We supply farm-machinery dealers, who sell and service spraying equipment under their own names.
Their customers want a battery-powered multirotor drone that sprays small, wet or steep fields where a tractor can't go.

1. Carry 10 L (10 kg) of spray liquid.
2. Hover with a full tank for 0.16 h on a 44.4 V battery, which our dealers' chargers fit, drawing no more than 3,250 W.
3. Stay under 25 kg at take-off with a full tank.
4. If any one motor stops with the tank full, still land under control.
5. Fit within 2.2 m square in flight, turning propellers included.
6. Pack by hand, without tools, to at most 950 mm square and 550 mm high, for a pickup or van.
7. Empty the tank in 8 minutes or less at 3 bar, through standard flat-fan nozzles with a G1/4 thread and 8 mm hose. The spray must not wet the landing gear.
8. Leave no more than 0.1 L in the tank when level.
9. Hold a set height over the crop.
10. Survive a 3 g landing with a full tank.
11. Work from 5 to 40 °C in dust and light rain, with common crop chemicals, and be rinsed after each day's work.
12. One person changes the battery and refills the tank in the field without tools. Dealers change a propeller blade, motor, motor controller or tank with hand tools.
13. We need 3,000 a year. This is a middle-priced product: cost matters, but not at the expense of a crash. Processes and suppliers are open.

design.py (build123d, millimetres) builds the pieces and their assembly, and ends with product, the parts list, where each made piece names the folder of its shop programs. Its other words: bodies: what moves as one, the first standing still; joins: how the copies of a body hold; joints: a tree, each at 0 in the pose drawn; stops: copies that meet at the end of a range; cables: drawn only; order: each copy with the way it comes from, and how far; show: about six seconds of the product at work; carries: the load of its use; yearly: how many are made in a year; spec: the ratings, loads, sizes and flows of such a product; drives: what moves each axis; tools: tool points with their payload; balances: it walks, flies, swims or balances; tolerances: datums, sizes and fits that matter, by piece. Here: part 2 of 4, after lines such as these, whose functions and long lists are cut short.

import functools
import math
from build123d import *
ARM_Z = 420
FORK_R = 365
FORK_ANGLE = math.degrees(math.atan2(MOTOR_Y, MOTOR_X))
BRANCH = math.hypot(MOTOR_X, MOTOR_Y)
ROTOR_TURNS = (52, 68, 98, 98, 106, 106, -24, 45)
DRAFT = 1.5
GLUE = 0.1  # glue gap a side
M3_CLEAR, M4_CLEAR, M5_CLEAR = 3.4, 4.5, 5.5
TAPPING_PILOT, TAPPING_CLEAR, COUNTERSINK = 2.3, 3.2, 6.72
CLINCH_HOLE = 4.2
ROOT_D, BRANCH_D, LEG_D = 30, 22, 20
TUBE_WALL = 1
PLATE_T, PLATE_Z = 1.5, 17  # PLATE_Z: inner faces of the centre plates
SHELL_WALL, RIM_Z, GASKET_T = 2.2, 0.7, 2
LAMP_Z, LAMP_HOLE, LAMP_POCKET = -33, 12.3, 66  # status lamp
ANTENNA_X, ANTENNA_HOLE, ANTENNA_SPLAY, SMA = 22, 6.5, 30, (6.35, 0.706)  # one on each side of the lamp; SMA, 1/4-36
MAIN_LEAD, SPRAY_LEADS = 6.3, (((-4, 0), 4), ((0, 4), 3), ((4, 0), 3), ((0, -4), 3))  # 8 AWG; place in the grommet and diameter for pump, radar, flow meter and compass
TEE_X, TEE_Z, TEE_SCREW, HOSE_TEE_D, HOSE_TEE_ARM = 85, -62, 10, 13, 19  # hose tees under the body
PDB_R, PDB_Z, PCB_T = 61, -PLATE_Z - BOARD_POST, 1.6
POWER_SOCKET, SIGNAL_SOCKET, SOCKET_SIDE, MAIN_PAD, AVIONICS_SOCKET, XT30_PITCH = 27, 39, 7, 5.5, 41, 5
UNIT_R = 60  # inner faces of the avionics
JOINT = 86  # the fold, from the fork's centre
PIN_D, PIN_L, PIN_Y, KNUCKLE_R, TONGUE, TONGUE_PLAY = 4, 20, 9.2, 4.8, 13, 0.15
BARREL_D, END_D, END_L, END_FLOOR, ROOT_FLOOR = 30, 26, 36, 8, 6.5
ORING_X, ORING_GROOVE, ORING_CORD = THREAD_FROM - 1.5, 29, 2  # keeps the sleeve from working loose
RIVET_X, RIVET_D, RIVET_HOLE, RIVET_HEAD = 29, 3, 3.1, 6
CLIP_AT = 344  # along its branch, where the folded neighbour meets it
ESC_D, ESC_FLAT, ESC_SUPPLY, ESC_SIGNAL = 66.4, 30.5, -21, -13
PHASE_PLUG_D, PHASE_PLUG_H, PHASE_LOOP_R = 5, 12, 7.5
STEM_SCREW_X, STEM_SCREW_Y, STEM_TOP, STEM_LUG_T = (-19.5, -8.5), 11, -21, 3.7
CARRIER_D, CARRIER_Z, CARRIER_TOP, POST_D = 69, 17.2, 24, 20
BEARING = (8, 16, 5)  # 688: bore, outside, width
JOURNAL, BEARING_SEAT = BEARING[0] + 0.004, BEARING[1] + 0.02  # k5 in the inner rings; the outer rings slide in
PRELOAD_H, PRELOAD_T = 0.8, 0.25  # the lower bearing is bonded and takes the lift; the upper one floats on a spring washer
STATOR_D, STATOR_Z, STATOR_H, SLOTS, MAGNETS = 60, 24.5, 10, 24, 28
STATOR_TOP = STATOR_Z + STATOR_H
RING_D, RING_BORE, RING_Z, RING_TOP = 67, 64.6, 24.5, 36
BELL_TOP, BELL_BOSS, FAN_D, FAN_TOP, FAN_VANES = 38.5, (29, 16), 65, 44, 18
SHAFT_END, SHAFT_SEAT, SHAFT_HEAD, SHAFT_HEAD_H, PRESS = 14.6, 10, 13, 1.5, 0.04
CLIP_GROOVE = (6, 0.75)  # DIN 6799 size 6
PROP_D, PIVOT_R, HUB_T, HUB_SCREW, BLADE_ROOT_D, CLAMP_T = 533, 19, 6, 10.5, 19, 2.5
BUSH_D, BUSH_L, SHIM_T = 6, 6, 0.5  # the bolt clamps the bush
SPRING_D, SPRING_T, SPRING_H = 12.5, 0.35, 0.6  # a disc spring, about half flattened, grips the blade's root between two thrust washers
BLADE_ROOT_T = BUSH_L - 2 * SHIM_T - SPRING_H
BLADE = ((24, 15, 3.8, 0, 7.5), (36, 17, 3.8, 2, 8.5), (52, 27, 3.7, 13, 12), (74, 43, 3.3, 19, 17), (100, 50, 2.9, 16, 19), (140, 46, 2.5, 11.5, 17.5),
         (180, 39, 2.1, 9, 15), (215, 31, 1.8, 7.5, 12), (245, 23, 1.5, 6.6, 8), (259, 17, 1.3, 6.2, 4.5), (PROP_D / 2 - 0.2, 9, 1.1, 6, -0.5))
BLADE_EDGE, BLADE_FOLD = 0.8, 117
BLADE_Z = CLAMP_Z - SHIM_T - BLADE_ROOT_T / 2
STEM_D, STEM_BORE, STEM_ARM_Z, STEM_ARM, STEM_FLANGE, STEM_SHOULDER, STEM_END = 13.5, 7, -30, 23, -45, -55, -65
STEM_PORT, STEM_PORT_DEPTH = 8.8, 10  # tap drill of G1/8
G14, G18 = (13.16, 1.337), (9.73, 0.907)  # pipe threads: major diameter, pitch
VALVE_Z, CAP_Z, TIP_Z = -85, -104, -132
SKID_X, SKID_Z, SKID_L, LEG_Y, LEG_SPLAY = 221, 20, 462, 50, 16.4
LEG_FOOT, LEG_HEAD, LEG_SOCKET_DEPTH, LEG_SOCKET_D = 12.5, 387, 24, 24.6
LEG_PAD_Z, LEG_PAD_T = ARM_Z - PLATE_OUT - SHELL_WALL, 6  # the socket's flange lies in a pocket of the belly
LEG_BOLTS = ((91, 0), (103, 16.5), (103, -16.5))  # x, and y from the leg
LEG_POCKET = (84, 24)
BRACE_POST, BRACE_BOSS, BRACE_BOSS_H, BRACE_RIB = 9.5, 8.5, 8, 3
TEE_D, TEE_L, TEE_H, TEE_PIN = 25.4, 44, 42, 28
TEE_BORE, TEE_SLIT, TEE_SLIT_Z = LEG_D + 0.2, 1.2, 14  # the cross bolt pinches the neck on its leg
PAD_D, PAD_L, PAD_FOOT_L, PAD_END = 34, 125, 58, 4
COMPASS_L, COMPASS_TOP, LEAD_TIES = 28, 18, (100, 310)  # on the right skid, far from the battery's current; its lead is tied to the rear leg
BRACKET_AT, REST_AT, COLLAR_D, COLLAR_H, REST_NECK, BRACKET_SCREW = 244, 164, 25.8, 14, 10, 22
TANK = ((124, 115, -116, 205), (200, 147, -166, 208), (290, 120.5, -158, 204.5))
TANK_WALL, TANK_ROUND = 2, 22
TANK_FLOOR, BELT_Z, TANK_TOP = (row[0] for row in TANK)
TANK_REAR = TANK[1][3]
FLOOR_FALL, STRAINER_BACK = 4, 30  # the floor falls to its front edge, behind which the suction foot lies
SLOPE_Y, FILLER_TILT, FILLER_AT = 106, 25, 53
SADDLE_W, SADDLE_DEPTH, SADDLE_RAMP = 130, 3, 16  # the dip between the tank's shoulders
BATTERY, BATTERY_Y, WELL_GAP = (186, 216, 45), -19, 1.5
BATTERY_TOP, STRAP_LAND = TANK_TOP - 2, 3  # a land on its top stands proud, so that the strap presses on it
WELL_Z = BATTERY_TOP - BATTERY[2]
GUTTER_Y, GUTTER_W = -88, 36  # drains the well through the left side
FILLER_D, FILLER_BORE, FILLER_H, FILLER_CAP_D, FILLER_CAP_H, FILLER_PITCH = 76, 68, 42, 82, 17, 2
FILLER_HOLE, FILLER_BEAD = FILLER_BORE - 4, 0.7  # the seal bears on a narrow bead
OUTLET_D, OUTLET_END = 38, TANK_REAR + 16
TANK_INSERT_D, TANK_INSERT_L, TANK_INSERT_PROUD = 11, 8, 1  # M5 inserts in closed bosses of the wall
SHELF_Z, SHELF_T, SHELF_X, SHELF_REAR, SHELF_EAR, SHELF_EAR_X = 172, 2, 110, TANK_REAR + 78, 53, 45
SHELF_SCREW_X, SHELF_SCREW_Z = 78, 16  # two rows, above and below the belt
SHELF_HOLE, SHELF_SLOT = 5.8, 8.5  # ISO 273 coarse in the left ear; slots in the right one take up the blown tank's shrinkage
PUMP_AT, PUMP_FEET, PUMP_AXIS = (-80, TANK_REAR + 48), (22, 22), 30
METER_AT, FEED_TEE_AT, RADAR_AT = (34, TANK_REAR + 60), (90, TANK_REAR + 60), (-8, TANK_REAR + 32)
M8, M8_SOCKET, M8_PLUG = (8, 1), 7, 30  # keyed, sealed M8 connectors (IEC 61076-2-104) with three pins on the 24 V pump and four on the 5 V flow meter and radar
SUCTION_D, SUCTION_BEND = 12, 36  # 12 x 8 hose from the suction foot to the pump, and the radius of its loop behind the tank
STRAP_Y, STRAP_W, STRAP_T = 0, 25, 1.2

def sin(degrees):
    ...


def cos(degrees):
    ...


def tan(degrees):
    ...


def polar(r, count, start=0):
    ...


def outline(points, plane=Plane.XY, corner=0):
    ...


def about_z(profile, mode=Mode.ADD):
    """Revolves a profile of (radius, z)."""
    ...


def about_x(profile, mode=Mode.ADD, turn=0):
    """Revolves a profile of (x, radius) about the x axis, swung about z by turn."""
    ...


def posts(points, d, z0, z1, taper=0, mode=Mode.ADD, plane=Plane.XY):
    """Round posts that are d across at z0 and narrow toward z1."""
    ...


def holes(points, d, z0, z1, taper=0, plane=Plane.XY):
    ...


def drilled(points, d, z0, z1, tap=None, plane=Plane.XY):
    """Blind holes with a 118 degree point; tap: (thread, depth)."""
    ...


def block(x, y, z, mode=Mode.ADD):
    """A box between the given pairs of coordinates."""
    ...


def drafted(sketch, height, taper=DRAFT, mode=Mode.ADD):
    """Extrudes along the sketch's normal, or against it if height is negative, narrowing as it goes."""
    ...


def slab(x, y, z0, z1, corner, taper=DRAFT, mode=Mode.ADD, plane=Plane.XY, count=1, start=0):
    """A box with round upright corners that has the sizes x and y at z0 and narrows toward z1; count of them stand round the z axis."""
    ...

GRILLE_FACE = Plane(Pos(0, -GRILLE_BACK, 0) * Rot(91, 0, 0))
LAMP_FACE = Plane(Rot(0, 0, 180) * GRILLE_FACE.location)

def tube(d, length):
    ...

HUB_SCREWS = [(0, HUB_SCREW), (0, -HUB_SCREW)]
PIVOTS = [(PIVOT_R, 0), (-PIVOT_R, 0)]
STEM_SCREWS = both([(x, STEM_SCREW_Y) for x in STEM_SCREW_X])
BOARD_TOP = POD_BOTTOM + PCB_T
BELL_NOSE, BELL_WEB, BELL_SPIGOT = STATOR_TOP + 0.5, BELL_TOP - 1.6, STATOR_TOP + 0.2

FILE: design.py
def bell_casting(stock=0):
    """The bell with stock left on the magnet ring's seat and in the shaft's bore."""
    r, spigot, bore, lean = RING_D / 2, RING_BORE / 2 - 0.03 + stock, SHAFT_SEAT / 2 - stock, stock / 2
    with BuildPart() as bell:
        about_z([(0, BELL_NOSE + bore + 0.3), (bore + 0.3, BELL_NOSE), (7.6, BELL_NOSE), (7.9, BELL_WEB), (RING_BORE / 2 - 1.6, BELL_WEB), (RING_BORE / 2 - 1.4, BELL_SPIGOT), (spigot - 0.3, BELL_SPIGOT), (spigot, BELL_SPIGOT + 0.3),
                 (spigot, RING_TOP - stock),
                 (r, RING_TOP - stock), (r, BELL_TOP), (0, BELL_TOP)])
        with BuildSketch(Plane.XY.offset(BELL_TOP)) as boss:
            SlotOverall(*BELL_BOSS, rotation=90)
        extrude(amount=FAN_TOP - BELL_TOP, taper=2)
        holes([(0, 0)], 2 * bore + lean, BELL_NOSE, FAN_TOP, math.degrees(math.atan2(lean, FAN_TOP - BELL_NOSE)))
        holes(polar(20, 8, 22.5), 9, BELL_WEB, BELL_TOP)
    return bell.part


def make_bell():
    with BuildPart() as bell:
        add(bell_casting())
        holes(HUB_SCREWS, 3, BELL_NOSE, FAN_TOP)
    return bell.part


def make_fan():
    """Radial vanes under a cover disc: they pull the cooling air through the motor."""
    r, roof = FAN_D / 2, FAN_TOP - 1.5
    with BuildPart() as fan:
        about_z([(0, roof), (r, roof), (r - 0.1, FAN_TOP - 0.7), (r - 0.9, FAN_TOP), (0, FAN_TOP)])
        slab((24.8, r - 0.2), (-0.7, 0.7), roof, BELL_TOP, 0.5, 1, count=FAN_VANES)
        with BuildSketch(Plane.XY.offset(roof)):
            SlotOverall(BELL_BOSS[0] - 0.1, BELL_BOSS[1] - 0.1, rotation=90)
        extrude(amount=2, mode=Mode.SUBTRACT)
    return fan.part


SHAFT_PROFILE = [(0, SHAFT_END), (JOURNAL / 2 - 0.4, SHAFT_END), (JOURNAL / 2, SHAFT_END + 0.4), (JOURNAL / 2, CARRIER_Z - CLIP_GROOVE[1]),
                 (CLIP_GROOVE[0] / 2, CARRIER_Z - CLIP_GROOVE[1]), (CLIP_GROOVE[0] / 2, CARRIER_Z), (JOURNAL / 2, CARRIER_Z), (JOURNAL / 2, STATOR_TOP),
                 (SHAFT_SEAT / 2 - 0.2, STATOR_TOP), ((SHAFT_SEAT + PRESS) / 2, STATOR_TOP + 0.5), ((SHAFT_SEAT + PRESS) / 2, FAN_TOP), (SHAFT_HEAD / 2, FAN_TOP),
                 (SHAFT_HEAD / 2, FAN_TOP + SHAFT_HEAD_H - 0.4), (SHAFT_HEAD / 2 - 0.4, FAN_TOP + SHAFT_HEAD_H), (0, FAN_TOP + SHAFT_HEAD_H)]


def make_motor_shaft():
    with BuildPart() as shaft:
        about_z(SHAFT_PROFILE)
    return shaft.part


HUB_RECESS = (SHAFT_HEAD + 0.15, SHAFT_HEAD_H + 0.2)
HUB_LOBES = ((PIVOTS, 13), (HUB_SCREWS, 9))


def make_propeller_hub():
    with BuildPart() as hub:
        with BuildSketch():
            for points, d in HUB_LOBES:
                with Locations(*points):
                    Circle(d / 2)
            (a, ra), (b, rb) = (PIVOT_R, HUB_LOBES[0][1] / 2), (HUB_SCREW, HUB_LOBES[1][1] / 2)
            lean = math.degrees(math.atan2(a, b) - math.asin((ra - rb) / math.hypot(a, b)))
            quarter = [(a + ra * cos(lean), ra * sin(lean)), (rb * cos(lean), b + rb * sin(lean))]
            upper = [*quarter, *((-x, y) for x, y in reversed(quarter))]
            Polygon(*upper, *((-x, -y) for x, y in upper), align=None)
        extrude(amount=HUB_T)
        holes([(0, 0)], HUB_RECESS[0], 0, HUB_RECESS[1])
        holes(HUB_SCREWS, M3_CLEAR, 0, HUB_T)
        holes(PIVOTS, 4, 0, HUB_T)
    return hub.part


CLAMP_W, PIVOT_HOLE = 13, 4.2


def make_clamp_plate():
    with BuildPart() as plate:
        with BuildSketch():
            SlotCenterToCenter(2 * PIVOT_R, CLAMP_W)
        extrude(amount=CLAMP_T)
        holes(PIVOTS, PIVOT_HOLE, 0, CLAMP_T)
    return plate.part


CHORD_SHARES = (0, 0.04, 0.15, 0.33, 0.55, 0.8, 1)


def blade_line(row, face):
    """Points from the leading to the trailing edge of a section: its top (1), its camber line (0) or its underside (-1)."""
    radius, chord, thickness, angle, lead = row
    camber, points = 0.035 * chord * min(angle / 6, 1), []
    for share in CHORD_SHARES:
        y, body = lead - share * chord, 2.6 * math.sqrt(share) * (1 - share)
        lift = 4 * camber * share * (1 - share) + face * (BLADE_EDGE + (thickness - BLADE_EDGE) * body) / 2
        points.append(Vector(radius - PIVOT_R, y * cos(angle), y * sin(angle) + lift))
    return points


def make_blade_ccw():
    """Along +x from its pivot, the leading edge toward +y. The sections are."""
    sections = []
    for row in BLADE:
        top, bottom = blade_line(row, 1), blade_line(row, -1)
        sections.append(Wire([Edge.make_spline(top), Edge.make_line(top[-1], bottom[-1]), Edge.make_spline(bottom[::-1]), Edge.make_line(bottom[0], top[0])]))
    with BuildPart() as blade:
        add(Solid.make_loft(sections))
        posts([(0, 0)], BLADE_ROOT_D, -BLADE_ROOT_T / 2, BLADE_ROOT_T / 2)
        holes([(0, 0)], BUSH_D + 0.2, -BLADE_ROOT_T, BLADE_ROOT_T)
    return blade.part


def make_blade_cw():
    with BuildPart() as blade:
        add(make_blade_ccw())
        mirror(about=Plane.XZ, mode=Mode.REPLACE)
    return blade.part


STEM_LUG_Z = STEM_TOP - STEM_LUG_T


def stem_passages():
    """The upright passage and the one in the arm."""
    with BuildPart() as upright:
        posts([(0, 0)], STEM_BORE + 0.5, STEM_END, STEM_TOP - 3, 0.6)
    with BuildPart() as arm:
        posts([(0, STEM_ARM_Z)], STEM_PORT - 0.5, -STEM_ARM, STEM_PORT_DEPTH - STEM_ARM, 0.6, plane=Plane.YZ)
        posts([(0, STEM_ARM_Z)], 6.4, STEM_PORT_DEPTH - STEM_ARM, 0, 0.6, plane=Plane.YZ)
    return upright.part, arm.part


def stem_blank():
    r, (x0, x1), y, middle = STEM_D / 2, STEM_SCREW_X, STEM_SCREW_Y, sum(STEM_SCREW_X) / 2
    edge = [(x0 - 3.1, y + 3.4), (x1 + 3.2, y + 3.4), (x1 + 3.5, 3.5), (0, 3)]
    with BuildPart() as stem:
        with BuildPart() as lug:
            extrude(outline([(x0 - 3.3, 0), *edge, *((a, -b) for a, b in reversed(edge))], Plane.XY.offset(STEM_TOP)), STEM_LUG_T + 1, dir=(0, 0, -1))
            for side in (1, -1):
                split(bisect_by=Plane((0, side * y, STEM_LUG_Z), z_dir=(0, -side * sin(0.6), cos(0.6))))
        with BuildPart() as gussets:
            for side in (1, -1):
                slab((middle - 1.2, middle + 1.2), (STEM_ARM_Z - 4, STEM_TOP - 1), 0, side * (y + 3), 0.5, 0.7, plane=Plane.XZ)
            for side in (1, -1):
                split(bisect_by=Plane((0, side * (y + 3), STEM_LUG_Z + 0.5), z_dir=(0, -side, 1)))
        about_z([(0, STEM_TOP), (r - 0.3, STEM_TOP), (r, STEM_TOP - 0.8), (r, STEM_FLANGE + 1.5), (11, STEM_FLANGE + 0.8), (11, STEM_FLANGE - 0.8), (7.6, STEM_FLANGE - 1.5),
                 (7.6, STEM_SHOULDER), (G14[0] / 2, STEM_SHOULDER), (G14[0] / 2, STEM_END + 0.8), (G14[0] / 2 - 0.8, STEM_END), (0, STEM_END)])
        posts([(0, STEM_ARM_Z)], STEM_D - 0.5, 0, -STEM_ARM, plane=Plane.YZ)
        add(stem_passages(), mode=Mode.SUBTRACT)
        holes(STEM_SCREWS, TAPPING_CLEAR, STEM_LUG_Z - 1, STEM_TOP)
    return stem.part


def make_nozzle_stem():
    """An elbow under the pod: G1/8 for the hose coupling, G1/4 for the nozzle body."""
    with BuildPart() as stem:
        add(stem_blank())
        drilled([(0, STEM_ARM_Z)], STEM_PORT, -STEM_ARM, STEM_PORT_DEPTH - STEM_ARM, (G18[0], STEM_PORT_DEPTH - 2), Plane.YZ)
    return stem.part


# ---------------------------------------------------------------- landing gear and tank
# Pieces on a leg: z runs up the leg, +x points outward.

LEG_TOP = (LEG_PAD_Z - SKID_Z) / cos(LEG_SPLAY)  # where the leg's axis meets the shell
LEG_TOP_X = SKID_X - LEG_TOP * sin(LEG_SPLAY)
LEG_PAD = Plane((0, 0, 0), (cos(LEG_SPLAY), 0, -sin(LEG_SPLAY)), (sin(LEG_SPLAY), 0, cos(LEG_SPLAY)))
LEG_PAD_BOLTS = [(x - LEG_TOP_X, y) for x, y in LEG_BOLTS]
LEG_MOUTH, LEG_PIN = LEG_HEAD - LEG_SOCKET_DEPTH, LEG_HEAD - 16
LEG_HOLES = [z - LEG_FOOT for z in (TEE_PIN, REST_AT, BRACKET_AT, LEG_PIN)]


def socket_casting():
    r, bore, mouth = LEG_SOCKET_D / 2, LEG_D / 2 + GLUE, LEG_MOUTH - LEG_TOP
    inner = LEG_POCKET[0] + 1.2 - LEG_TOP_X
    with BuildPart() as socket:
        about_z([(0, mouth), (r - 0.3, mouth), (r + 0.3, 5), (0, 5)])
        split(bisect_by=LEG_PAD, keep=Keep.BOTTOM)
        with BuildPart() as flange:
            drafted(outline([(inner * cos(LEG_SPLAY), -8), (-11, -22.5), (0, -22.5), (6, -8), (6, 8), (0, 22.5), (-11, 22.5), (inner * cos(LEG_SPLAY), 8)], Plane.XY.offset(9), 4), -18, 2)
            split(bisect_by=LEG_PAD, keep=Keep.BOTTOM)
            split(bisect_by=LEG_PAD.offset(-LEG_PAD_T), keep=Keep.TOP)
        about_z([(0, mouth), (bore + 0.8, mouth), (bore + 0.3, mouth + 0.5), (bore - 0.05, LEG_HEAD - LEG_TOP), (bore - 2, LEG_HEAD - LEG_TOP), (bore - 2.3, -5.5), (0, -3)], Mode.SUBTRACT)
    return socket.part


def make_leg_socket():
    with BuildPart() as socket:
        add(socket_casting())
        holes(LEG_PAD_BOLTS, M4_CLEAR, -LEG_PAD_T, 0, plane=LEG_PAD)
        holes([(0, LEG_PIN - LEG_TOP)], M3_CLEAR, -LEG_D, LEG_D, plane=Plane.XZ)
    return socket.part


BRACE_H, BRACE_FEET = 2 * PLATE_Z, [(x - LEG_BOLTS[0][0], y) for x, y in LEG_BOLTS[1:]]
BRACE_DRILL, BRACE_TAP = 12, 10


def brace_casting():
    """Stands between the centre plates on the screws of a leg socket, and hands the leg's moment to both as forces in their planes.."""
    span, rise = math.hypot(*BRACE_FEET[0]), BRACE_H - BRACE_BOSS_H
    with BuildPart() as rib:
        slab((0, span), (-BRACE_RIB / 2, BRACE_RIB / 2), 0, BRACE_H - 1, 0.8, 1)
        split(bisect_by=Plane((span - 2, 0, BRACE_BOSS_H), z_dir=(rise, 0, span - 4)), keep=Keep.BOTTOM)
    with BuildPart() as brace:
        posts([(0, 0)], BRACE_POST, 0, BRACE_H, 1)
        posts(BRACE_FEET, BRACE_BOSS, 0, BRACE_BOSS_H, 2)
        for x, y in BRACE_FEET:
            add(rib.part, rotation=(0, 0, math.degrees(math.atan2(y, x))))
    return brace.part


def make_leg_brace():
    with BuildPart() as brace:
        add(brace_casting())
        holes(BRACE_FEET, 4, 0, BRACE_H)
        drilled([(0, 0)], 3.3, 0, BRACE_DRILL, (4, BRACE_TAP))
        drilled([(0, 0)], 3.3, BRACE_H, BRACE_H - BRACE_DRILL, (4, BRACE_TAP))
    return brace.part


def make_leg():
    with BuildPart() as leg:
        tube(LEG_D, LEG_HEAD - LEG_FOOT)
        holes([(0, z) for z in LEG_HOLES], 3.2, -LEG_D, LEG_D, plane=Plane.XZ)
    return leg.part


def make_skid():
    with BuildPart() as skid:
        tube(LEG_D, SKID_L)
    return skid.part


def tee_core(side):
    """One half of the bore for the skid."""
    with BuildPart() as core:
        posts([(0, 0)], LEG_D + GLUE, 0, -side * TEE_L, -0.55, plane=Plane.XZ)
    return core.part


def tee_blank():
    r, bore = TEE_D / 2, TEE_BORE / 2
    with BuildPart() as tee:
        about_x([(-TEE_L / 2, 0), (-TEE_L / 2, r - 0.8), (-TEE_L / 2 + 0.8, r + 0.3), (TEE_L / 2 - 0.8, r + 0.3), (TEE_L / 2, r - 0.8), (TEE_L / 2, 0)], turn=90)
        about_z([(0, 0), (r, 0), (r, TEE_H - 0.8), (r - 0.8, TEE_H), (0, TEE_H)])
        add([tee_core(1), tee_core(-1)], mode=Mode.SUBTRACT)
        about_z([(0, 0), (bore - 1.5, 0), (bore - 1.3, LEG_FOOT), (bore - 0.5, LEG_FOOT), (bore - 0.2, TEE_H - 0.8), (bore + 0.6, TEE_H), (0, TEE_H)], Mode.SUBTRACT)
        slab((-r - 2, r + 2), (-TEE_SLIT / 2, TEE_SLIT / 2), TEE_SLIT_Z, TEE_H, 0.3, -0.7, Mode.SUBTRACT)
    return tee.part


def make_skid_tee():
    with BuildPart() as tee:
        add(tee_blank())
        drilled([(0, 0)], TEE_BORE, TEE_H, LEG_FOOT)
        holes([(0, TEE_PIN)], M3_CLEAR, -LEG_D, LEG_D, plane=Plane.XZ)
    return tee.part


def make_skid_pad():
    """Along x; the skid's end lies at the origin."""
    r, bore = PAD_D / 2, LEG_D / 2 - 0.2
    with BuildPart() as pad:
        about_x([(-PAD_L, bore + 0.8), (-PAD_L, r - 4), (-PAD_L + 2, r - 2.5), (-PAD_FOOT_L - 2, r - 2), (-PAD_FOOT_L, r), (PAD_END - 5, r), (PAD_END - 1.5, r - 1.5), (PAD_END, r - 5),
                 (PAD_END, 2), (0, 2), (0, bore), (-PAD_L + 1.5, bore)])
        with BuildPart() as foot:
            slab((-PAD_FOOT_L + 2, PAD_END - 2), (-15, 15), -8, -SKID_Z, 5, 10)
            about_x([(-PAD_L, 0), (-PAD_L, r - 3), (PAD_END, r - 3), (PAD_END, 0)], Mode.SUBTRACT)
    return pad.part


def leg_to_slope(at, lower):
    """The tank's upper or lower side face, seen from a point of the leg: its distance and its lean against the leg."""
    (z0, w0, *_), (z1, w1, *_) = TANK[:2] if lower else TANK[1:]
    lean = math.degrees(math.atan2(w0 - w1, z1 - z0))
    x, z = SKID_X - at * sin(LEG_SPLAY), SKID_Z + at * cos(LEG_SPLAY)
    return (x - w0) * cos(lean) + (z - z0) * sin(lean), lean - LEG_SPLAY


BRACKET_FACE, BRACKET_T = leg_to_slope(BRACKET_AT, False)[0] - TANK_INSERT_PROUD, 4


def collar_bore():
    for way in (1, -1):
        holes([(0, 0)], LEG_D + 0.2, 0, way * (COLLAR_H + REST_NECK), -0.6)


def bracket_blank():
    x = -BRACKET_FACE
    with BuildPart() as bracket:
        for way in (1, -1):
            posts([(0, 0)], COLLAR_D, 0, way * COLLAR_H / 2, DRAFT)
            drafted(outline([(x, -8), (x + BRACKET_T, -8), (x + BRACKET_T, BRACKET_SCREW + 8), (x, BRACKET_SCREW + 8)]), way * COLLAR_H / 2, 0.6)
            for y in (-6, 6):
                slab((x + 1, -9), (y - 1.5, y + 1.5), 0, way * COLLAR_H / 2, 0.5, 1)
        collar_bore()
    return bracket.part


def make_tank_bracket():
    with BuildPart() as bracket:
        add(bracket_blank())
        holes([(0, 0)], M3_CLEAR, -TEE_D / 2 - 1, TEE_D / 2 + 1, plane=Plane.XZ)
        holes([(BRACKET_SCREW, 0)], M5_CLEAR, -BRACKET_FACE - 1, BRACKET_T + 1 - BRACKET_FACE, plane=Plane.YZ)
    return bracket.part


REST_REACH, REST_LEAN = leg_to_slope(REST_AT, True)
REST_FACE = Plane((-REST_REACH * cos(REST_LEAN), 0, -REST_REACH * sin(REST_LEAN)), (0, 1, 0), (cos(REST_LEAN), 0, sin(REST_LEAN)))


def rest_blank():
    """A prong from the leg whose pad lies under the tank's belt."""
    top = COLLAR_H / 2
    with BuildPart() as rest:
        posts([(0, 0)], COLLAR_D + COLLAR_H * tan(0.7), top, -top, 0.7)
        posts([(0, 0)], COLLAR_D - 1, top, top + REST_NECK, 0.7)
        with BuildPart() as prong:
            for y in (-6, 6):
                slab((-70, -9), (y - 1.5, y + 1.5), top, -top, 0.5, 0.7)
            with BuildPart() as pad:
                slab((-70, -9), (-9, 9), top, -top, 0.5, 0.7)
                split(bisect_by=REST_FACE.offset(3), keep=Keep.BOTTOM)
            split(bisect_by=REST_FACE, keep=Keep.TOP)
        collar_bore()
    return rest.part


def make_tank_rest():
    with BuildPart() as rest:
        add(rest_blank())
        holes([(0, 0)], M3_CLEAR, -TEE_D / 2 - 1, TEE_D / 2 + 1, plane=Plane.XZ)
    return rest.part


FILLER = Plane((0, SLOPE_Y + FILLER_AT * cos(FILLER_TILT), TANK_TOP - FILLER_AT * sin(FILLER_TILT)), (1, 0, 0), (0, sin(FILLER_TILT), cos(FILLER_TILT)))
FLOOR = Plane((0, TANK[0][2], TANK_FLOOR), (1, 0, 0), (0, -sin(FLOOR_FALL), cos(FLOOR_FALL)))


def leg_frame(x, y, at=0):
    """The place of a point on the leg of side x (1: right) and end y (1: rear)."""
    return Pos(x * SKID_X, y * LEG_Y, SKID_Z) * Rot(0, 0, 0 if x > 0 else 180) * Rot(0, -LEG_SPLAY, 0) * Pos(0, 0, at)


LEGS = [(x, y) for x in (1, -1) for y in (-1, 1)]
BRACKET_FRAMES = [leg_frame(x, y, BRACKET_AT) * Rot(180 if x * y > 0 else 0, 0, 0) for x, y in LEGS]
SHELF_SCREWS = [(a * SHELF_SCREW_X, BELT_Z + b * SHELF_SCREW_Z) for a in (1, -1) for b in (1, -1)]
TANK_INSERTS = [*(frame * Pos(-BRACKET_FACE - TANK_INSERT_PROUD, BRACKET_SCREW, 0) * Rot(0, 90, 0) for frame in BRACKET_FRAMES),
                *(Pos(x, TANK_REAR, z) * Rot(-90, 0, 0) for x, z in SHELF_SCREWS)]


@functools.cache
def tank_form(wall):
    """The tank's outer form, or the room wall inside it, without the pockets of the inserts."""
    with BuildPart() as core:
        block((-200, 200), (-250, 250), (TANK_FLOOR, TANK_TOP - TANK_ROUND))
        for (z0, *low), (z1, *high) in zip(TANK, TANK[1:]):
            for way, index in (((1, 0), 0), ((-1, 0), 0), ((0, -1), 1), ((0, 1), 2)):
                a, b = abs(low[index]), abs(high[index])
                face = Plane((way[0] * a, way[1] * a, z0), z_dir=(way[0] * (z1 - z0), way[1] * (z1 - z0), a - b))
                split(bisect_by=face.offset(-TANK_ROUND), keep=Keep.BOTTOM)
        split(bisect_by=FILLER.offset(-TANK_ROUND), keep=Keep.BOTTOM)
        split(bisect_by=FLOOR.offset(TANK_ROUND))
    with BuildPart() as tank:
        add(core.part)
        offset(amount=TANK_ROUND - wall)
        half_x, half_y = BATTERY[0] / 2 + WELL_GAP + wall, BATTERY[1] / 2 + WELL_GAP + wall
        front, rear, (near, far) = BATTERY_Y - half_y, BATTERY_Y + half_y, (GUTTER_Y + side * (GUTTER_W / 2 + wall) for side in (-1, 1))
        with BuildPart(mode=Mode.PRIVATE) as well:
            with BuildSketch(Plane.XY.offset(WELL_Z - wall)) as plan:
                Polygon((half_x, front), (half_x, rear), (-half_x, rear), (-half_x, far), (-170, far), (-170, near), (-half_x, near), (-half_x, front), align=None)
                fillet(plan.vertices().filter_by(lambda v: abs(v.Y - GUTTER_Y) < GUTTER_W), 9 - wall)
                fillet(plan.vertices().group_by(Axis.Y)[0] + plan.vertices().group_by(Axis.Y)[-1], 6.5 + wall)
            extrude(amount=BATTERY[2] + 8, taper=-2)
            fillet(well.faces().sort_by(Axis.Z)[0].edges(), 4 + wall)
        before = tank.part
        add(well.part, mode=Mode.SUBTRACT)
        fillet(new_edges(before, well.part, combined=tank.part), 6 - wall)
        dip, top = SADDLE_W / 2, TANK_TOP - wall
        saddle = [(dip, top - SADDLE_DEPTH), (dip + 2 * SADDLE_RAMP, top + SADDLE_DEPTH)]
        extrude(outline([*saddle, *((-x, z) for x, z in reversed(saddle))], Plane.XZ), 200, mode=Mode.SUBTRACT)
        r, flare = OUTLET_D / 2 - wall, OUTLET_END - 13 - wall * tan(22.5)
        neck = [(0, flare - 18), (r + 18, flare - 18), (r, flare), (r, OUTLET_END + wall), (0, OUTLET_END + wall)]
        revolve(outline(neck, Plane.XY.offset(BELT_Z)), Axis((0, 0, BELT_Z), (0, 1, 0)))
    return tank.part


def insert_pockets(wall):
    """The inserts' room, or the bosses that the wall forms round them."""
    with BuildPart() as pocket:
        posts([(0, 0)], TANK_INSERT_D + 2 * wall, -TANK_INSERT_L - wall, 1)
        fillet(pocket.faces().sort_by(Axis.Z)[0].edges(), 2 + wall)
    return [place * pocket.part for place in TANK_INSERTS]


def make_tank():
    """No fastener pierces its wall."""
    with BuildPart() as tank:
        add(tank_form(0))
        with BuildPart(mode=Mode.SUBTRACT) as room:
            add(tank_form(TANK_WALL))
            add(insert_pockets(TANK_WALL), mode=Mode.SUBTRACT)
        add(insert_pockets(0), mode=Mode.SUBTRACT)
        holes([(0, 0)], FILLER_HOLE, -5, 1, plane=FILLER)
    return tank.part


NECK_THREAD, NECK_RIM = FILLER_H - FILLER_CAP_H + 3, FILLER_H - 0.6


def make_filler_neck():
    """Welded to the tank's sloping shoulder; a spigot centres it in the opening."""
    r, b = FILLER_D / 2, FILLER_BORE / 2
    with BuildPart() as neck:
        about_z([(b - 4.2, -2.5), (b - 2.4, -2.5), (b - 2.2, 0), (r + 2, 0), (r + 2, 2.5), (r - 1.2, 3), (r - 1.5, NECK_THREAD - 1.5), (r, NECK_THREAD), (r, NECK_RIM - 1.3), (r - 1.3, NECK_RIM),
                 (b + FILLER_BEAD + 0.5, NECK_RIM), (b + FILLER_BEAD, FILLER_H), (b, FILLER_H), (b - 0.6, 3), (b - 4, 2.4)])
    return neck.part


CAP_TOP, CAP_SEAL = 2.5, (1.5, 1.25)  # the seal's thickness, free and fitted


def make_filler_cap():
    """Open toward -z; its inner face lies at z = 0."""
    r, bore, low = FILLER_CAP_D / 2, FILLER_D / 2, CAP_TOP - FILLER_CAP_H
    with BuildPart() as cap:
        about_z([(0, 0), (bore, 0), (bore, low + 0.5), (bore + 0.5, low), (r - 0.7, low), (r - 1, CAP_TOP - 1), (r - 2, CAP_TOP), (0, CAP_TOP)])
        posts(polar(r - 1.2, 24), 2.4, low, CAP_TOP - 1.2, 1)
        holes([(0, 0)], 6, 0, 3)  # takes the breather
    return cap.part


FILLER_SEAL = (FILLER_D + 0.2, FILLER_BORE - 2)


def make_filler_seal():
    with BuildPart() as seal:
        posts([(0, 0)], FILLER_SEAL[0], 0, CAP_SEAL[0])
        holes([(0, 0)], FILLER_SEAL[1], 0, CAP_SEAL[0])
    return seal.part


NIPPLE_D, NIPPLE_L = 8, 16


def make_outlet_cap():
    """Welded on the tank's neck, with a nipple inside for the pick-up hose and one outside for the pump.."""
    r, n, spigot = OUTLET_D / 2, NIPPLE_D / 2, OUTLET_D / 2 - TANK_WALL - 0.3
    with BuildPart() as cap:
        about_z([(0, -NIPPLE_L), (n - 0.06, -NIPPLE_L), (n + 0.09, 0), (spigot - 2, 0), (spigot - 1.8, -3), (spigot - 0.4, -3), (spigot, 0), (r, 0), (r - 0.06, CAP_TOP), (n + 0.09, CAP_TOP),
                 (n - 0.06, NIPPLE_L + CAP_TOP), (0, NIPPLE_L + CAP_TOP)])
        holes([(0, 0)], 5, -NIPPLE_L, 1, 0.6)
        holes([(0, 0)], 5, NIPPLE_L + CAP_TOP, 1, 0.6)
    return cap.part


PUMP_POINTS = [(PUMP_AT[0] + a * PUMP_FEET[0], PUMP_AT[1] + b * PUMP_FEET[1]) for a in (1, -1) for b in (1, -1)]

METER_POINTS = [(METER_AT[0] + a * 12, METER_AT[1] + a * 12) for a in (1, -1)]
FEED_TEE_POINT = (FEED_TEE_AT[0] - TEE_SCREW, FEED_TEE_AT[1] - TEE_SCREW)
RADAR_TAPS = [(-19, 0), (19, 0)]
RADAR_POINTS = [(RADAR_AT[0] + x, RADAR_AT[1]) for x, _ in RADAR_TAPS]
SHELF_HOLES = [*PUMP_POINTS, *METER_POINTS, FEED_TEE_POINT, *RADAR_POINTS]
SHELF_BEND, SHELF_ROUND = 3, 5  # inside radius of the bend, radius of the corners
SHELF_CORNER = TANK_REAR + TANK_INSERT_PROUD
SHELF_FRONT = SHELF_CORNER + SHELF_T + SHELF_BEND + 2  # the edge between the ears, clear of the bend


def ear_holes(points, plane=Plane.XY):
    with BuildSketch(plane) as ears:
        with Locations(*(point for point in points if point[0] < 0)):
            Circle(SHELF_HOLE / 2)
        with Locations(*(point for point in points if point[0] > 0)):
            SlotOverall(SHELF_SLOT, SHELF_HOLE)
    return ears.sketch


def make_pump_shelf():
    """Sheet bracket for pump, flow meter and radar."""
    outer, inner, top = (SHELF_CORNER, SHELF_Z - SHELF_T), (SHELF_CORNER + SHELF_T, SHELF_Z), SHELF_Z + SHELF_EAR
    with BuildPart() as shelf:
        with BuildSketch(Plane.YZ) as section:
            Polygon(outer, (SHELF_REAR, outer[1]), (SHELF_REAR, SHELF_Z), inner, (inner[0], top), (SHELF_CORNER, top), align=None)
            for point, radius in ((outer, SHELF_BEND + SHELF_T), (inner, SHELF_BEND)):
                fillet(section.vertices().sort_by_distance(point)[0], radius)
        extrude(amount=SHELF_X, both=True)
        block((-SHELF_EAR_X, SHELF_EAR_X), (TANK_REAR, SHELF_FRONT), (outer[1], top), Mode.SUBTRACT)
        fillet(shelf.edges().filter_by(Axis.Z).group_by(Axis.Y)[-1] + shelf.edges().filter_by(Axis.Y).group_by(Axis.Z)[-1], SHELF_ROUND)
        holes(SHELF_HOLES, M3_CLEAR, SHELF_Z - SHELF_T, SHELF_Z)
        extrude(ear_holes(SHELF_SCREWS, Plane.XZ.offset(-SHELF_FRONT)), SHELF_FRONT - TANK_REAR, mode=Mode.SUBTRACT)
    return shelf.part


# ---------------------------------------------------------------- bought parts

def key_socket(across, top, depth):
    with BuildSketch(Plane.XY.offset(top)) as hexagon:
        RegularPolygon(across / 2, 6, major_radius=False)
    extrude(hexagon.sketch, -depth, mode=Mode.SUBTRACT)


def make_cap_screw(d, length):
    """ISO 4762"""
    head, key = {3: (5.5, 2.5), 4: (7, 3)}[d]
    with BuildPart() as screw:
        about_z([(0, -length), (0.39 * d, -length), (d / 2, 0.12 * d - length), (d / 2, 0), (head / 2, 0), (head / 2, 0.9 * d), (0.45 * head, d), (0, d)])
        key_socket(key, d, d / 2)
    return screw.part


def make_button_screw(d, length):
    """ISO 7380"""
    r, high, key = 0.95 * d, 0.55 * d, {3: 2, 4: 2.5, 5: 3}[d]
    with BuildPart() as screw:
        about_z([(0, -length), (0.38 * d, -length), (d / 2, 0.12 * d - length), (d / 2, 0), (r, 0), (r, 0.15 * high), (0.8 * r, 0.6 * high), (0.41 * r, high), (0, high)])
        key_socket(key, high, 0.6 * high)
    return screw.part


def make_countersunk_screw(length):
    """ISO 10642, M3"""
    with BuildPart() as screw:
        about_z([(0, -length), (1.2, -length), (1.5, 0.3 - length), (1.5, 1.5 - COUNTERSINK / 2), (COUNTERSINK / 2, 0), (0, 0)])
        key_socket(2, 0, 1.3)
    return screw.part


def make_tapping_screw(length):
    with BuildPart() as screw:
        about_z([(0, -length), (0.3, -length), (1.45, 2.3 - length), (1.45, 0), (2.75, 0), (2.75, 1.4), (1.8, 2.4), (0, 2.4)])
        block((-1.3, 1.3), (-0.35, 0.35), (1.3, 2.4), Mode.SUBTRACT)
        block((-0.35, 0.35), (-1.3, 1.3), (1.3, 2.4), Mode.SUBTRACT)
    return screw.part


def make_nut(d, across, high, collar_top=None):
    with BuildPart() as nut:
        with BuildSketch():
            RegularPolygon(across / 2, 6, major_radius=False)
        extrude(amount=high)
        if collar_top:
            posts([(0, 0)], 0.95 * across, high, collar_top, 14)
        holes([(0, 0)], d, 0, 10)
    return nut.part


def make_ring(bore, outside, z0, z1):
    """Washers, bearing rings and standoffs."""
    with BuildPart() as ring:
        about_z([(bore / 2, z0), (outside / 2, z0), (outside / 2, z1), (bore / 2, z1)])
    return ring.part


def make_spring_washer():
    """Disc spring, 0.8 high when free; it presses with 110 N at SPRING_H, and is drawn 0.2 into the thrust washer."""
    bore, rim, cone = BUSH_D / 2 + 0.1, SPRING_D / 2, SPRING_H + 0.2 - SPRING_T
    with BuildPart() as washer:
        about_z([(bore, cone), (rim, 0), (rim, SPRING_T), (bore, cone + SPRING_T)])
    return washer.part


def make_preload_washer():
    """Bowed 2 high when free, it presses with 13 N at PRELOAD_H; it is drawn 0.2 into the outer ring."""
    r, bow = BEARING[1] / 2 - 0.1, PRELOAD_H + 0.2 - PRELOAD_T
    with BuildPart() as washer:
        with BuildSketch(Plane.XZ):
            with BuildLine():
                arcs = [ThreePointArc((-r - 0.05, z), (0, z + bow), (r + 0.05, z)) for z in (0, PRELOAD_T)]
                for end in (0, 1):
                    Line(arcs[0] @ end, arcs[1] @ end)
            make_face()
        extrude(amount=r + 1, both=True)
        posts([(0, 0)], 2 * r, -1, 2, mode=Mode.INTERSECT)
        holes([(0, 0)], 12, -1, 2)
    return washer.part


def make_outer_ring():
    """With its two shields, which lie below the faces."""
    r, width = BEARING[1] / 2, BEARING[2]
    with BuildPart() as ring:
        about_z([(5.35, 0.3), (6.6, 0.3), (6.6, 0), (r, 0), (r, width), (6.6, width), (6.6, width - 0.3), (5.35, width - 0.3)])
    return ring.part


def make_clinch_nut():
    """M3"""
    body, high = 6.3, 1.5
    with BuildPart() as nut:
        about_z([(1.5, -0.9), (CLINCH_HOLE / 2, -0.9), (CLINCH_HOLE / 2, 0), (body / 2, 0), (body / 2, high), (1.5, high)])
    return nut.part


TANK_INSERT_FLOOR = 1 - TANK_INSERT_L


def make_tank_insert():
    """M5, closed at its inner end; the knurl and the groove that the boss melts into are left off"""
    with BuildPart() as insert:
        posts([(0, 0)], TANK_INSERT_D, -TANK_INSERT_L, TANK_INSERT_PROUD)
        fillet(insert.faces().sort_by(Axis.Z)[0].edges(), 2)
        holes([(0, 0)], 5, TANK_INSERT_PROUD, TANK_INSERT_FLOOR)
    return insert.part


def make_hinge_pin():
    """Its upper end is knurled and bites into one ear of the clevis."""
    r, knurl = PIN_D / 2, (PIN_L + TONGUE) / 2
    with BuildPart() as pin:
        about_z([(0, 0), (r - 0.4, 0), (r, 0.4), (r, knurl), (r + 0.04, knurl + 0.3), (r + 0.04, PIN_L - 0.4), (r - 0.4, PIN_L), (0, PIN_L)])
    return pin.part


def make_tube_rivet():
    """Countersunk blind rivet as set; its head lies flush, so that the sleeve passes over it."""
    r, head, inside = RIVET_HOLE / 2, RIVET_HEAD / 2, BRANCH_D / 2 - TUBE_WALL - END_D / 2
    with BuildPart() as rivet:
        about_z([(0.7, 0), (head, 0), (r, r - head), (r, inside - 0.1), (2.2, inside - 0.3), (2.2, inside - 1.6), (r, inside - 2.4), (0, inside - 2.4), (0, -1), (0.7, -1)])
    return rivet.part


def make_o_ring():
    with BuildPart() as ring:
        Torus((ORING_GROOVE + ORING_CORD) / 2, ORING_CORD / 2)
    return ring.part


def make_e_clip():
    with BuildPart() as clip:
        posts([(0, 0)], 12, 0, 0.7)
        holes([(0, 0)], CLIP_GROOVE[0], 0, 0.7)
        block((0, 7), (-2.6, 2.6), (0, 0.7), Mode.SUBTRACT)
    return clip.part


def make_stator():
    """24 wound teeth on a 60 x 10 stack."""
    r = STATOR_D / 2
    with BuildPart() as stator:
        with BuildSketch(Plane.XY.offset(STATOR_Z)):
            Circle(r)
            Circle(r - 1.2, mode=Mode.SUBTRACT)
            with PolarLocations(r, SLOTS, 180 / SLOTS):
                Rectangle(4, 1.6, mode=Mode.SUBTRACT)
            Circle(20.5)
            with PolarLocations(24.5, SLOTS):
                Rectangle(9.5, 2.6)
            with PolarLocations(15, 8, 22.5):
                Circle(3.2, mode=Mode.SUBTRACT)
            Circle(POST_D / 2, mode=Mode.SUBTRACT)
        extrude(amount=STATOR_H)
        slab((-2.5, 2.5), (STATOR_Z - 1.8, STATOR_TOP + 1.8), 20.8, 28.4, 1.8, 0, plane=Plane.YZ, count=SLOTS)
    return stator.part


def make_magnet_ring():
    with BuildPart() as ring:
        about_z([(RING_BORE / 2, RING_Z), (RING_D / 2, RING_Z), (RING_D / 2, RING_TOP), (RING_BORE / 2, RING_TOP)])
        with Locations((0, 0, STATOR_Z + STATOR_H / 2)), PolarLocations(STATOR_D / 2 + 1.4, MAGNETS):
            Box(2.2, 5.6, STATOR_H)
    return ring.part


def make_case(x, y, z, taps=(), tap_z=None):
    """A unit in a closed case that stands on z = 0."""
    with BuildPart() as case:
        slab((-x / 2, x / 2), (-y / 2, y / 2), 0, z, min(x, y) / 8, 0)
        chamfer(case.faces().sort_by(Axis.Z)[-1].edges(), min(x, y, 4 * z) / 20)
        if taps:
            holes(taps, 3, 0, tap_z)
    return case.part


RADAR, RADAR_SOCKET = (50, 40, 16), Pos(25, 0, 8.5) * Rot(0, 90, 0)


def make_radar():
    with BuildPart() as radar:
        add(make_case(*RADAR, RADAR_TAPS, 7))
        posts([(0, 0)], M8[0], 0, M8_SOCKET, plane=Plane(RADAR_SOCKET))
    return radar.part


def make_satellite_receiver():
    with BuildPart() as puck:
        about_z([(0, 0), (24, 0), (24, 7), (17, 10), (0, 10)])
    return puck.part


def make_compass():
    """Potted in a saddle for the skid, which lies along y."""
    with BuildPart() as compass:
        block((-LEG_D / 2, LEG_D / 2), (-COMPASS_L / 2, COMPASS_L / 2), (LEG_D / 3, COMPASS_TOP))
        fillet(compass.edges().filter_by(Axis.Y).group_by(Axis.Z)[-1], 3)
        holes([(0, 0)], LEG_D, -COMPASS_L, COMPASS_L, plane=Plane.XZ)
    return compass.part


def make_compass_tie():
    with BuildPart() as tie:
        with BuildSketch(Plane.XZ):
            for more, mode in ((1.2, Mode.ADD), (0, Mode.SUBTRACT)):
                with BuildSketch(mode=mode) as loop:
                    Circle(LEG_D / 2 + more)
                    Rectangle(LEG_D + 2 * more, COMPASS_TOP + more, align=(Align.CENTER, Align.MIN))
                    fillet(loop.vertices().group_by(Axis.Y)[-1], 3 + more)
        extrude(amount=2.4, both=True)
    return tie.part


ANTENNA_STUD = 9


def make_antenna():
    """A dipole on a bulkhead stud; its knuckle sets the whip toward +x."""
    knuckle = Plane(Pos(0, 0, 20) * Rot(0, ANTENNA_SPLAY, 0))
    with BuildPart() as antenna:
        about_z([(0, -ANTENNA_STUD), (SMA[0] / 2, -ANTENNA_STUD), (SMA[0] / 2, 0), (5, 0), (5, 23), (0, 23)])
        posts([(0, 0)], 8, 0, 85, 0.7, plane=knuckle)
    return antenna.part


def make_shelf_plug():
    """Its knurled ring screws onto a socket that stands on z = 0."""
    r = M8[0] / 2
    with BuildPart() as plug:
        about_z([(0, M8_SOCKET), (r, M8_SOCKET), (r, 1), (5.5, 1), (5.5, 11), (4.5, 12), (4.5, 22), (3, M8_PLUG), (0, M8_PLUG)])
    return plug.part


def make_phase_plug():
    """Bullet plug in its board socket, sleeved; the lead leaves sideways."""
    with BuildPart() as plug:
        posts([(0, 0)], PHASE_PLUG_D, 0, PHASE_PLUG_H)
        fillet(plug.faces().sort_by(Axis.Z)[-1].edges(), 0.5)
    return plug.part


def make_status_lamp():
    with BuildPart() as lamp:
        about_z([(0, -16), (6, -16), (6, 0), (9, 0), (9, 2), (7, 5), (3, 7), (0, 7)])
    return lamp.part


def make_grommet(hole, ways):
    """Its groove lies from z = 0 up through the wall; it has one way for each lead, which it grips, and is slit so that leads with plugs can be laid in."""
    r, low, high = hole / 2, -1.5, SHELL_WALL + 1.5
    with BuildPart() as grommet:
        about_z([(0, low), (r + 1, low), (r + 1, 0), (r, 0), (r, SHELL_WALL), (r + 1, SHELL_WALL), (r + 0.2, high), (0, high)])
        for point, d in ways:
            holes([point], d, low, high)
    return grommet.part


def make_battery():
    with BuildPart() as battery:
        Box(*BATTERY, align=(Align.CENTER, Align.CENTER, Align.MIN))
        fillet(battery.edges(), 5)
        for y in (-50, -14):  # finger wells on both sides of its handle
            slab((-42, 42), (y - 11, y + 11), BATTERY[2], BATTERY[2] - 16, 6, mode=Mode.SUBTRACT)
        half, middle = BATTERY[0] / 2 - 5, STRAP_Y - BATTERY_Y
        slab((-half, half), (middle - STRAP_W / 2 - 2, middle + STRAP_W / 2 + 2), BATTERY[2], BATTERY[2] + STRAP_LAND, 2)
    return battery.part


def make_battery_strap():
    """Round the tank and over the battery, in the plane y = 0."""
    with BuildSketch(Plane.XZ) as band:
        left_right = []
        for (z0, w0, *_), (z1, w1, *_) in zip(TANK, TANK[1:]):
            lean = math.atan2(w0 - w1, z1 - z0)
            left_right.append(lambda z, z0=z0, w0=w0, lean=lean: w0 - (z - z0) * math.tan(lean) - TANK_ROUND / math.cos(lean))
        lower, upper = left_right
        low, high = TANK_FLOOR + (STRAP_Y - STRAP_W / 2 - TANK[0][2]) * tan(FLOOR_FALL) + TANK_ROUND, TANK_TOP - TANK_ROUND
        knee = BELT_Z + (upper(BELT_Z) - lower(BELT_Z)) / (lower(1) - lower(0) - upper(1) + upper(0))
        side = [(lower(low), low), (lower(knee), knee), (upper(high), high), (BATTERY[0] / 2 - 5, BATTERY_TOP + STRAP_LAND - TANK_ROUND)]
        core = outline([*side, *((-x, z) for x, z in reversed(side))])
        offset(core, TANK_ROUND + STRAP_T)
        add(offset(core, TANK_ROUND, mode=Mode.PRIVATE), mode=Mode.SUBTRACT)
    with BuildPart() as strap:
        extrude(band.sketch, STRAP_W / 2, both=True)
    return strap.part


PUMP_INLET, PUMP_OUTLET, PUSH_IN_D = (18, 34, 33), (38, METER_AT[1] - PUMP_AT[1], 15), 12.4
PUMP_SOCKET, METER_SOCKET = Pos(1, 0, PUMP_AXIS + 22), Pos(0, 0, 24)


def make_pump():
    """Motor, eccentric housing and valve head on four rubber feet; the shaft lies along x."""
    feet, axis = [(a * PUMP_FEET[0], b * PUMP_FEET[1]) for a in (1, -1) for b in (1, -1)], [(0, PUMP_AXIS)]
    with BuildPart() as pump:
        posts(feet, 10, 0, 6)
        slab((-28, 28), (-28, 28), 6, 8, 6, 0)
        posts(axis, 42, -62, -8, plane=Plane.YZ)
        slab((-22, 22), (7, PUMP_AXIS + 22), -8, 10, 8, 0, plane=Plane.YZ)
        slab((-20, 20), (7, PUMP_AXIS + 20), 10, 26, 5, 0, plane=Plane.YZ)
        posts([(PUMP_INLET[0], PUMP_INLET[2])], NIPPLE_D, -15, -PUMP_INLET[1], plane=Plane.XZ)
        posts([PUMP_OUTLET[1:]], PUSH_IN_D, 25, PUMP_OUTLET[0], plane=Plane.YZ)
        posts([(0, 0)], M8[0], 0, M8_SOCKET, plane=Plane(PUMP_SOCKET))
        holes(axis, 5.05, -60, 8, plane=Plane.YZ)
        holes(axis, 27, -54, -14, plane=Plane.YZ)
        holes(axis, 22, -5, 5, plane=Plane.YZ)
        holes([(0, PUMP_AXIS)], 32, 14, 23, plane=Plane.YZ)
        holes([(PUMP_INLET[0], PUMP_INLET[2])], 5, -10, -PUMP_INLET[1], plane=Plane.XZ)
        holes([PUMP_OUTLET[1:]], 5, 18, PUMP_OUTLET[0], plane=Plane.YZ)
        holes([(18, PUMP_OUTLET[1])], 5, PUMP_OUTLET[2], PUMP_AXIS)
        holes(feet, 3, 0, 6)
    return pump.part


def make_pump_rotor():
    with BuildPart() as rotor:
        posts([(0, PUMP_AXIS)], 5, -60, 8, plane=Plane.YZ)
        posts([(0, PUMP_AXIS)], 26, -53, -15, plane=Plane.YZ)
        posts([(0, PUMP_AXIS + 1.5)], 16, -3, 3, plane=Plane.YZ)
    return rotor.part


METER_PORT = 25
METER_TAPS = [(x - METER_AT[0], y - METER_AT[1]) for x, y in METER_POINTS]


def make_flow_meter():
    port = [(0, HOSE_TEE_D / 2)]
    with BuildPart() as meter:
        slab((-16, 16), (-16, 16), 0, 14, 4, 0)
        posts([(0, 0)], 26, 14, 24, 5)
        posts([(0, 0)], M8[0], 0, M8_SOCKET, plane=Plane(METER_SOCKET))
        posts(port, PUSH_IN_D, -METER_PORT, METER_PORT, plane=Plane.YZ)
        holes(port, 5, -METER_PORT, METER_PORT, plane=Plane.YZ)
        holes(METER_TAPS, 3, 0, 8)
    return meter.part


def make_hose_tee():
    """Push-in tee for 8 mm hose: the run along y, the branch along +x."""
    r, arm = HOSE_TEE_D / 2, HOSE_TEE_ARM
    port = [(0, 0), (0, r - 1.5), (5, r - 1.5), (7, r), (arm - 3, r), (arm - 3, r - 1.5), (arm - 1.5, r - 1.5), (arm - 1.5, r - 0.3), (arm, r - 0.3), (arm, 0)]
    with BuildPart() as tee:
        posts([(0, 0)], HOSE_TEE_D - 2.4, -6, 6, plane=Plane.XZ)
        for turn in (0, 90, -90):
            about_x(port, turn=turn)
        posts([(TEE_SCREW, -TEE_SCREW)], 6.4, -r, r)
        block((2, TEE_SCREW), (-TEE_SCREW, -2), (-2, 2))
        holes([(0, 0)], 6, -arm, arm, plane=Plane.XZ)
        holes([(0, 0)], 5.6, 0, arm, plane=Plane.YZ)
        holes([(TEE_SCREW, -TEE_SCREW)], TAPPING_CLEAR, -r, r)
    return tee.part


COUPLING_END = -43


def make_hose_coupling():
    """Push-in coupling, G1/8 to 8 mm hose, along x."""
    start = -STEM_ARM
    with BuildPart() as coupling:
        about_x([(start + 5.5, 2.8), (start + 5.5, G18[0] / 2), (start, G18[0] / 2), (start, 7), (start - 10, 7), (start - 11, 6), (COUPLING_END + 3, 6), (COUPLING_END + 3, 5),
                 (COUPLING_END + 1.5, 5), (COUPLING_END + 1.5, 6), (COUPLING_END, 6), (COUPLING_END, 2.8)])
    return coupling.part


NOZZLE_SEAT = CAP_Z - 9


def make_nozzle_body():
    """With the anti-drip valve's knob toward -x."""
    top, t = STEM_SHOULDER, G14[0] / 2
    with BuildPart() as nozzle:
        about_z([(0, top), (11.5, top), (11.5, top - 2), (10.5, top - 2.5), (10.5, top - 12), (7.5, top - 14), (7.5, CAP_Z - 1), (9, CAP_Z - 1), (9, NOZZLE_SEAT), (0, NOZZLE_SEAT)])
        with BuildPart() as knob:
            about_x([(10, 0), (10, 5), (7, 9), (-13, 9), (-14, 13), (-19, 15), (-31, 15), (-37, 11.5), (-41, 7), (-41, 0)], mode=Mode.ADD)
            posts(polar(14.5, 8), 3.4, -19, -31, plane=Plane.YZ)
            knob.part.move(Pos(0, 0, VALVE_Z))
        about_z([(0, top), (t + 0.2, top), (t + 0.2, top - 2.5), (t, top - 2.5), (t, STEM_END - 1.5), (3, STEM_END - 1.5), (3, CAP_Z + 10), (5.6, CAP_Z + 10), (5.6, NOZZLE_SEAT), (0, NOZZLE_SEAT)], Mode.SUBTRACT)
    return nozzle.part


def make_nozzle_strainer():
    with BuildPart() as strainer:
        about_z([(3, CAP_Z + 8), (5, CAP_Z + 8), (5, NOZZLE_SEAT), (7.4, NOZZLE_SEAT), (7.4, NOZZLE_SEAT - 1.5), (3, NOZZLE_SEAT - 1.5)])
    return strainer.part


TIP_FLANGE = NOZZLE_SEAT - 4


def make_nozzle_tip():
    with BuildPart() as tip:
        about_z([(3, TIP_FLANGE), (7.4, TIP_FLANGE), (7.4, TIP_FLANGE - 2.5), (5.5, TIP_FLANGE - 2.5), (5.5, TIP_Z + 2), (4, TIP_Z), (0.5, TIP_Z), (0.5, TIP_Z + 3), (3, TIP_Z + 5)])
        block((-6, 6), (-0.6, 0.6), (TIP_Z, TIP_Z + 1.5), Mode.SUBTRACT)
    return tip.part


def make_nozzle_cap():
    """Ribbed quarter-turn cap with two wings and the windows of its bayonet."""
    with BuildPart() as cap:
        about_z([(9, CAP_Z), (13.5, CAP_Z), (13.5, CAP_Z - 11), (12, CAP_Z - 13), (11, CAP_Z - 21), (8, TIP_Z + 1.5), (5.6, TIP_Z + 1.5), (5.6, TIP_FLANGE - 2.5), (9, TIP_FLANGE - 2.5)])
        for side in (1, -1):
            extrude(outline([(side * 10, CAP_Z), (side * 16, CAP_Z), (side * 15.5, CAP_Z - 9), (side * 10, CAP_Z - 22)], Plane.XZ), 2, both=True)
        slab((10, 13.2), (-1.2, 1.2), CAP_Z - 10, CAP_Z - 21, 0.9, 3, count=8, start=22.5)
        holes([(0, CAP_Z - 5.5)], 5, -14, 14, plane=Plane.YZ.rotated((0, 0, 50)))
    return cap.part


STRAINER_NIPPLE = (0, 26, 9)


def make_tank_strainer():
    """Weighted suction foot: it stands on three studs and draws through a mesh underneath, 2.5 mm over the floor. Its nipple points aft."""
    _, tip, height = STRAINER_NIPPLE
    with BuildPart() as strainer:
        about_z([(0, 2.5), (15, 2.5), (15, 14), (12, 17), (0, 17)])
        posts(polar(13, 3, 30), 3.6, 0, 2.5)
        posts([(0, height)], NIPPLE_D, -10, -tip, plane=Plane.XZ)
        holes([(0, 0)], 22, 2.5, 13)
        holes([(0, height)], 5, 0, -tip, plane=Plane.XZ)
    return strainer.part


def make_hose_clamp():
    """Ear clamp, from a nipple's tip down along -z; the end of the hose under it is drawn as part of it"""
    hose, band = SUCTION_D / 2, SUCTION_D / 2 + 0.6
    with BuildPart() as clamp:
        about_z([(NIPPLE_D / 2, 0), (hose, 0), (hose, -2), (band, -2), (band, -8), (hose, -8), (hose, -9), (NIPPLE_D / 2, -9)])
        block((hose, hose + 3), (-2, 2), (-8, -2))
    return clamp.part


def make_breather():
    with BuildPart() as breather:
        about_z([(1, -2.5), (2.6, -2.5), (3.6, 0), (3, 0), (3, CAP_TOP), (6, CAP_TOP), (6, 4), (4, 5), (1, 5)])
    return breather.part


HOSE_D, HOSE_TIE_R, LOOP_GAP = 8, 305, 1.5
HOSE_DROP, LEAD_DROP = ((tube_d + lead_d) / 2 + LOOP_GAP for tube_d, lead_d in ((ROOT_D, HOSE_D), (LEG_D, SPRAY_LEADS[3][1])))


def make_loop_tie(tube_d, lead_d):
    """Round a tube along x and the hose or lead under it."""
    with BuildPart() as tie:
        with BuildSketch(Plane.YZ):
            Circle(tube_d / 2 + 1.2)
            with Locations((0, -(tube_d + lead_d) / 2 - LOOP_GAP)):
                Circle(lead_d / 2 + 1.6)
                Circle(lead_d / 2 + 0.4, mode=Mode.SUBTRACT)
            Circle(tube_d / 2, mode=Mode.SUBTRACT)
        extrude(amount=2.4, both=True)
    return tie.part


# ---------------------------------------------------------------- places

ARMS = [(corner, side) for corner in range(4) for side in (-1, 1)]  # rotors 1 to 8, anticlockwise from the front right
SPRAYING = (1, 2, 5, 6)  # the side arms, counted from 0
CENTRE = Pos(0, 0, ARM_Z)
ROOTS = [CENTRE * Rot(0, 0, 90 * corner - 45) for corner in range(4)]
FORKS = [root * Pos(FORK_R, 0, 0) for root in ROOTS]
HEADINGS = [90 * corner - 45 + side * FORK_ANGLE for corner, side in ARMS]
BRANCHES = [FORKS[corner] * Rot(0, 0, side * FORK_ANGLE) for corner, side in ARMS]
HINGES = [branch * Pos(JOINT, 0, 0) * Rot(180 if side < 0 else 0, 0, 0) for branch, (_, side) in zip(BRANCHES, ARMS)]
PODS = [branch * Pos(BRANCH, 0, 0) for branch in BRANCHES]
ROTORS = [pod * Rot(0, 0, turn - heading) for pod, turn, heading in zip(PODS, ROTOR_TURNS, HEADINGS)]
BLADES = [[rotor * Rot(0, 0, half) * Pos(PIVOT_R, 0, BLADE_Z) for half in (0, 180)] for rotor in ROTORS]
NOZZLES = [PODS[i] for i in SPRAYING]
OVER, ALONG_X, FORWARD, AFT = Rot(180, 0, 0), Rot(0, 90, 0), Rot(90, 0, 0), Rot(-90, 0, 0)
CLIPS = [branch * Pos(CLIP_AT, 0, 0) * FORWARD for branch in BRANCHES[1::2]]  # level, clear of the blades
RIVETS = [hinge * Pos(RIVET_X, 0, 0) * side * Pos(0, 0, END_D / 2) for hinge in HINGES for side in (FORWARD, AFT)]
GRILLE, LAMP = CENTRE * GRILLE_FACE.location, CENTRE * LAMP_FACE.location * Pos(0, LAMP_Z, 0)
FILLER_CAP = FILLER.location * Pos(0, 0, FILLER_H + CAP_SEAL[1])
OUTLET_CAP = Pos(0, OUTLET_END, BELT_Z) * AFT
PUMP, METER = Pos(*PUMP_AT, SHELF_Z), Pos(*METER_AT, SHELF_Z)
HOSE_TEES = [CENTRE * Pos(TEE_X, 0, TEE_Z), CENTRE * Pos(-TEE_X, 0, TEE_Z) * Rot(0, 180, 0), Pos(*FEED_TEE_AT, SHELF_Z + HOSE_TEE_D / 2) * Rot(0, 0, -90)]
LEG_PINS = [Pos(leg_frame(x, y, at).position) * (AFT if y > 0 else FORWARD) for at in (LEG_PIN, BRACKET_AT, REST_AT, TEE_PIN) for x, y in LEGS]
LEG_PIN_GRIPS = [d for d in (LEG_SOCKET_D - 0.25, COLLAR_D, COLLAR_D, TEE_D) for _ in LEGS]
UNIT_L, UNIT_W, UNIT_H = 36, 50, 16
UNITS = [CENTRE * Rot(0, 0, turn) * Pos(UNIT_R + UNIT_L / 2, 0, -PLATE_Z) for turn in (-90, 0, 180)]  # flight controller, power unit, radio
PLUG_L, PLUG_H, POWER_PLUG_H, SIGNAL_PLUG_H = 34, 15, 18, 10
MAIN_PLUGS = [Pos(-83, -104, BATTERY_TOP) * Rot(0, 0, 68), Pos(80, -56, BATTERY_TOP) * Rot(0, 0, -80)]
POWER_PLUGS = [*(ROOTS[corner] * Pos(POWER_SOCKET, side * SOCKET_SIDE, PDB_Z) for corner, side in ARMS), CENTRE * Pos(AVIONICS_SOCKET, 0, PDB_Z) * Rot(0, 0, 90),
               *(pod * Pos(ESC_SUPPLY, 0, BOARD_TOP) * Rot(0, 0, 90) for pod in PODS)]
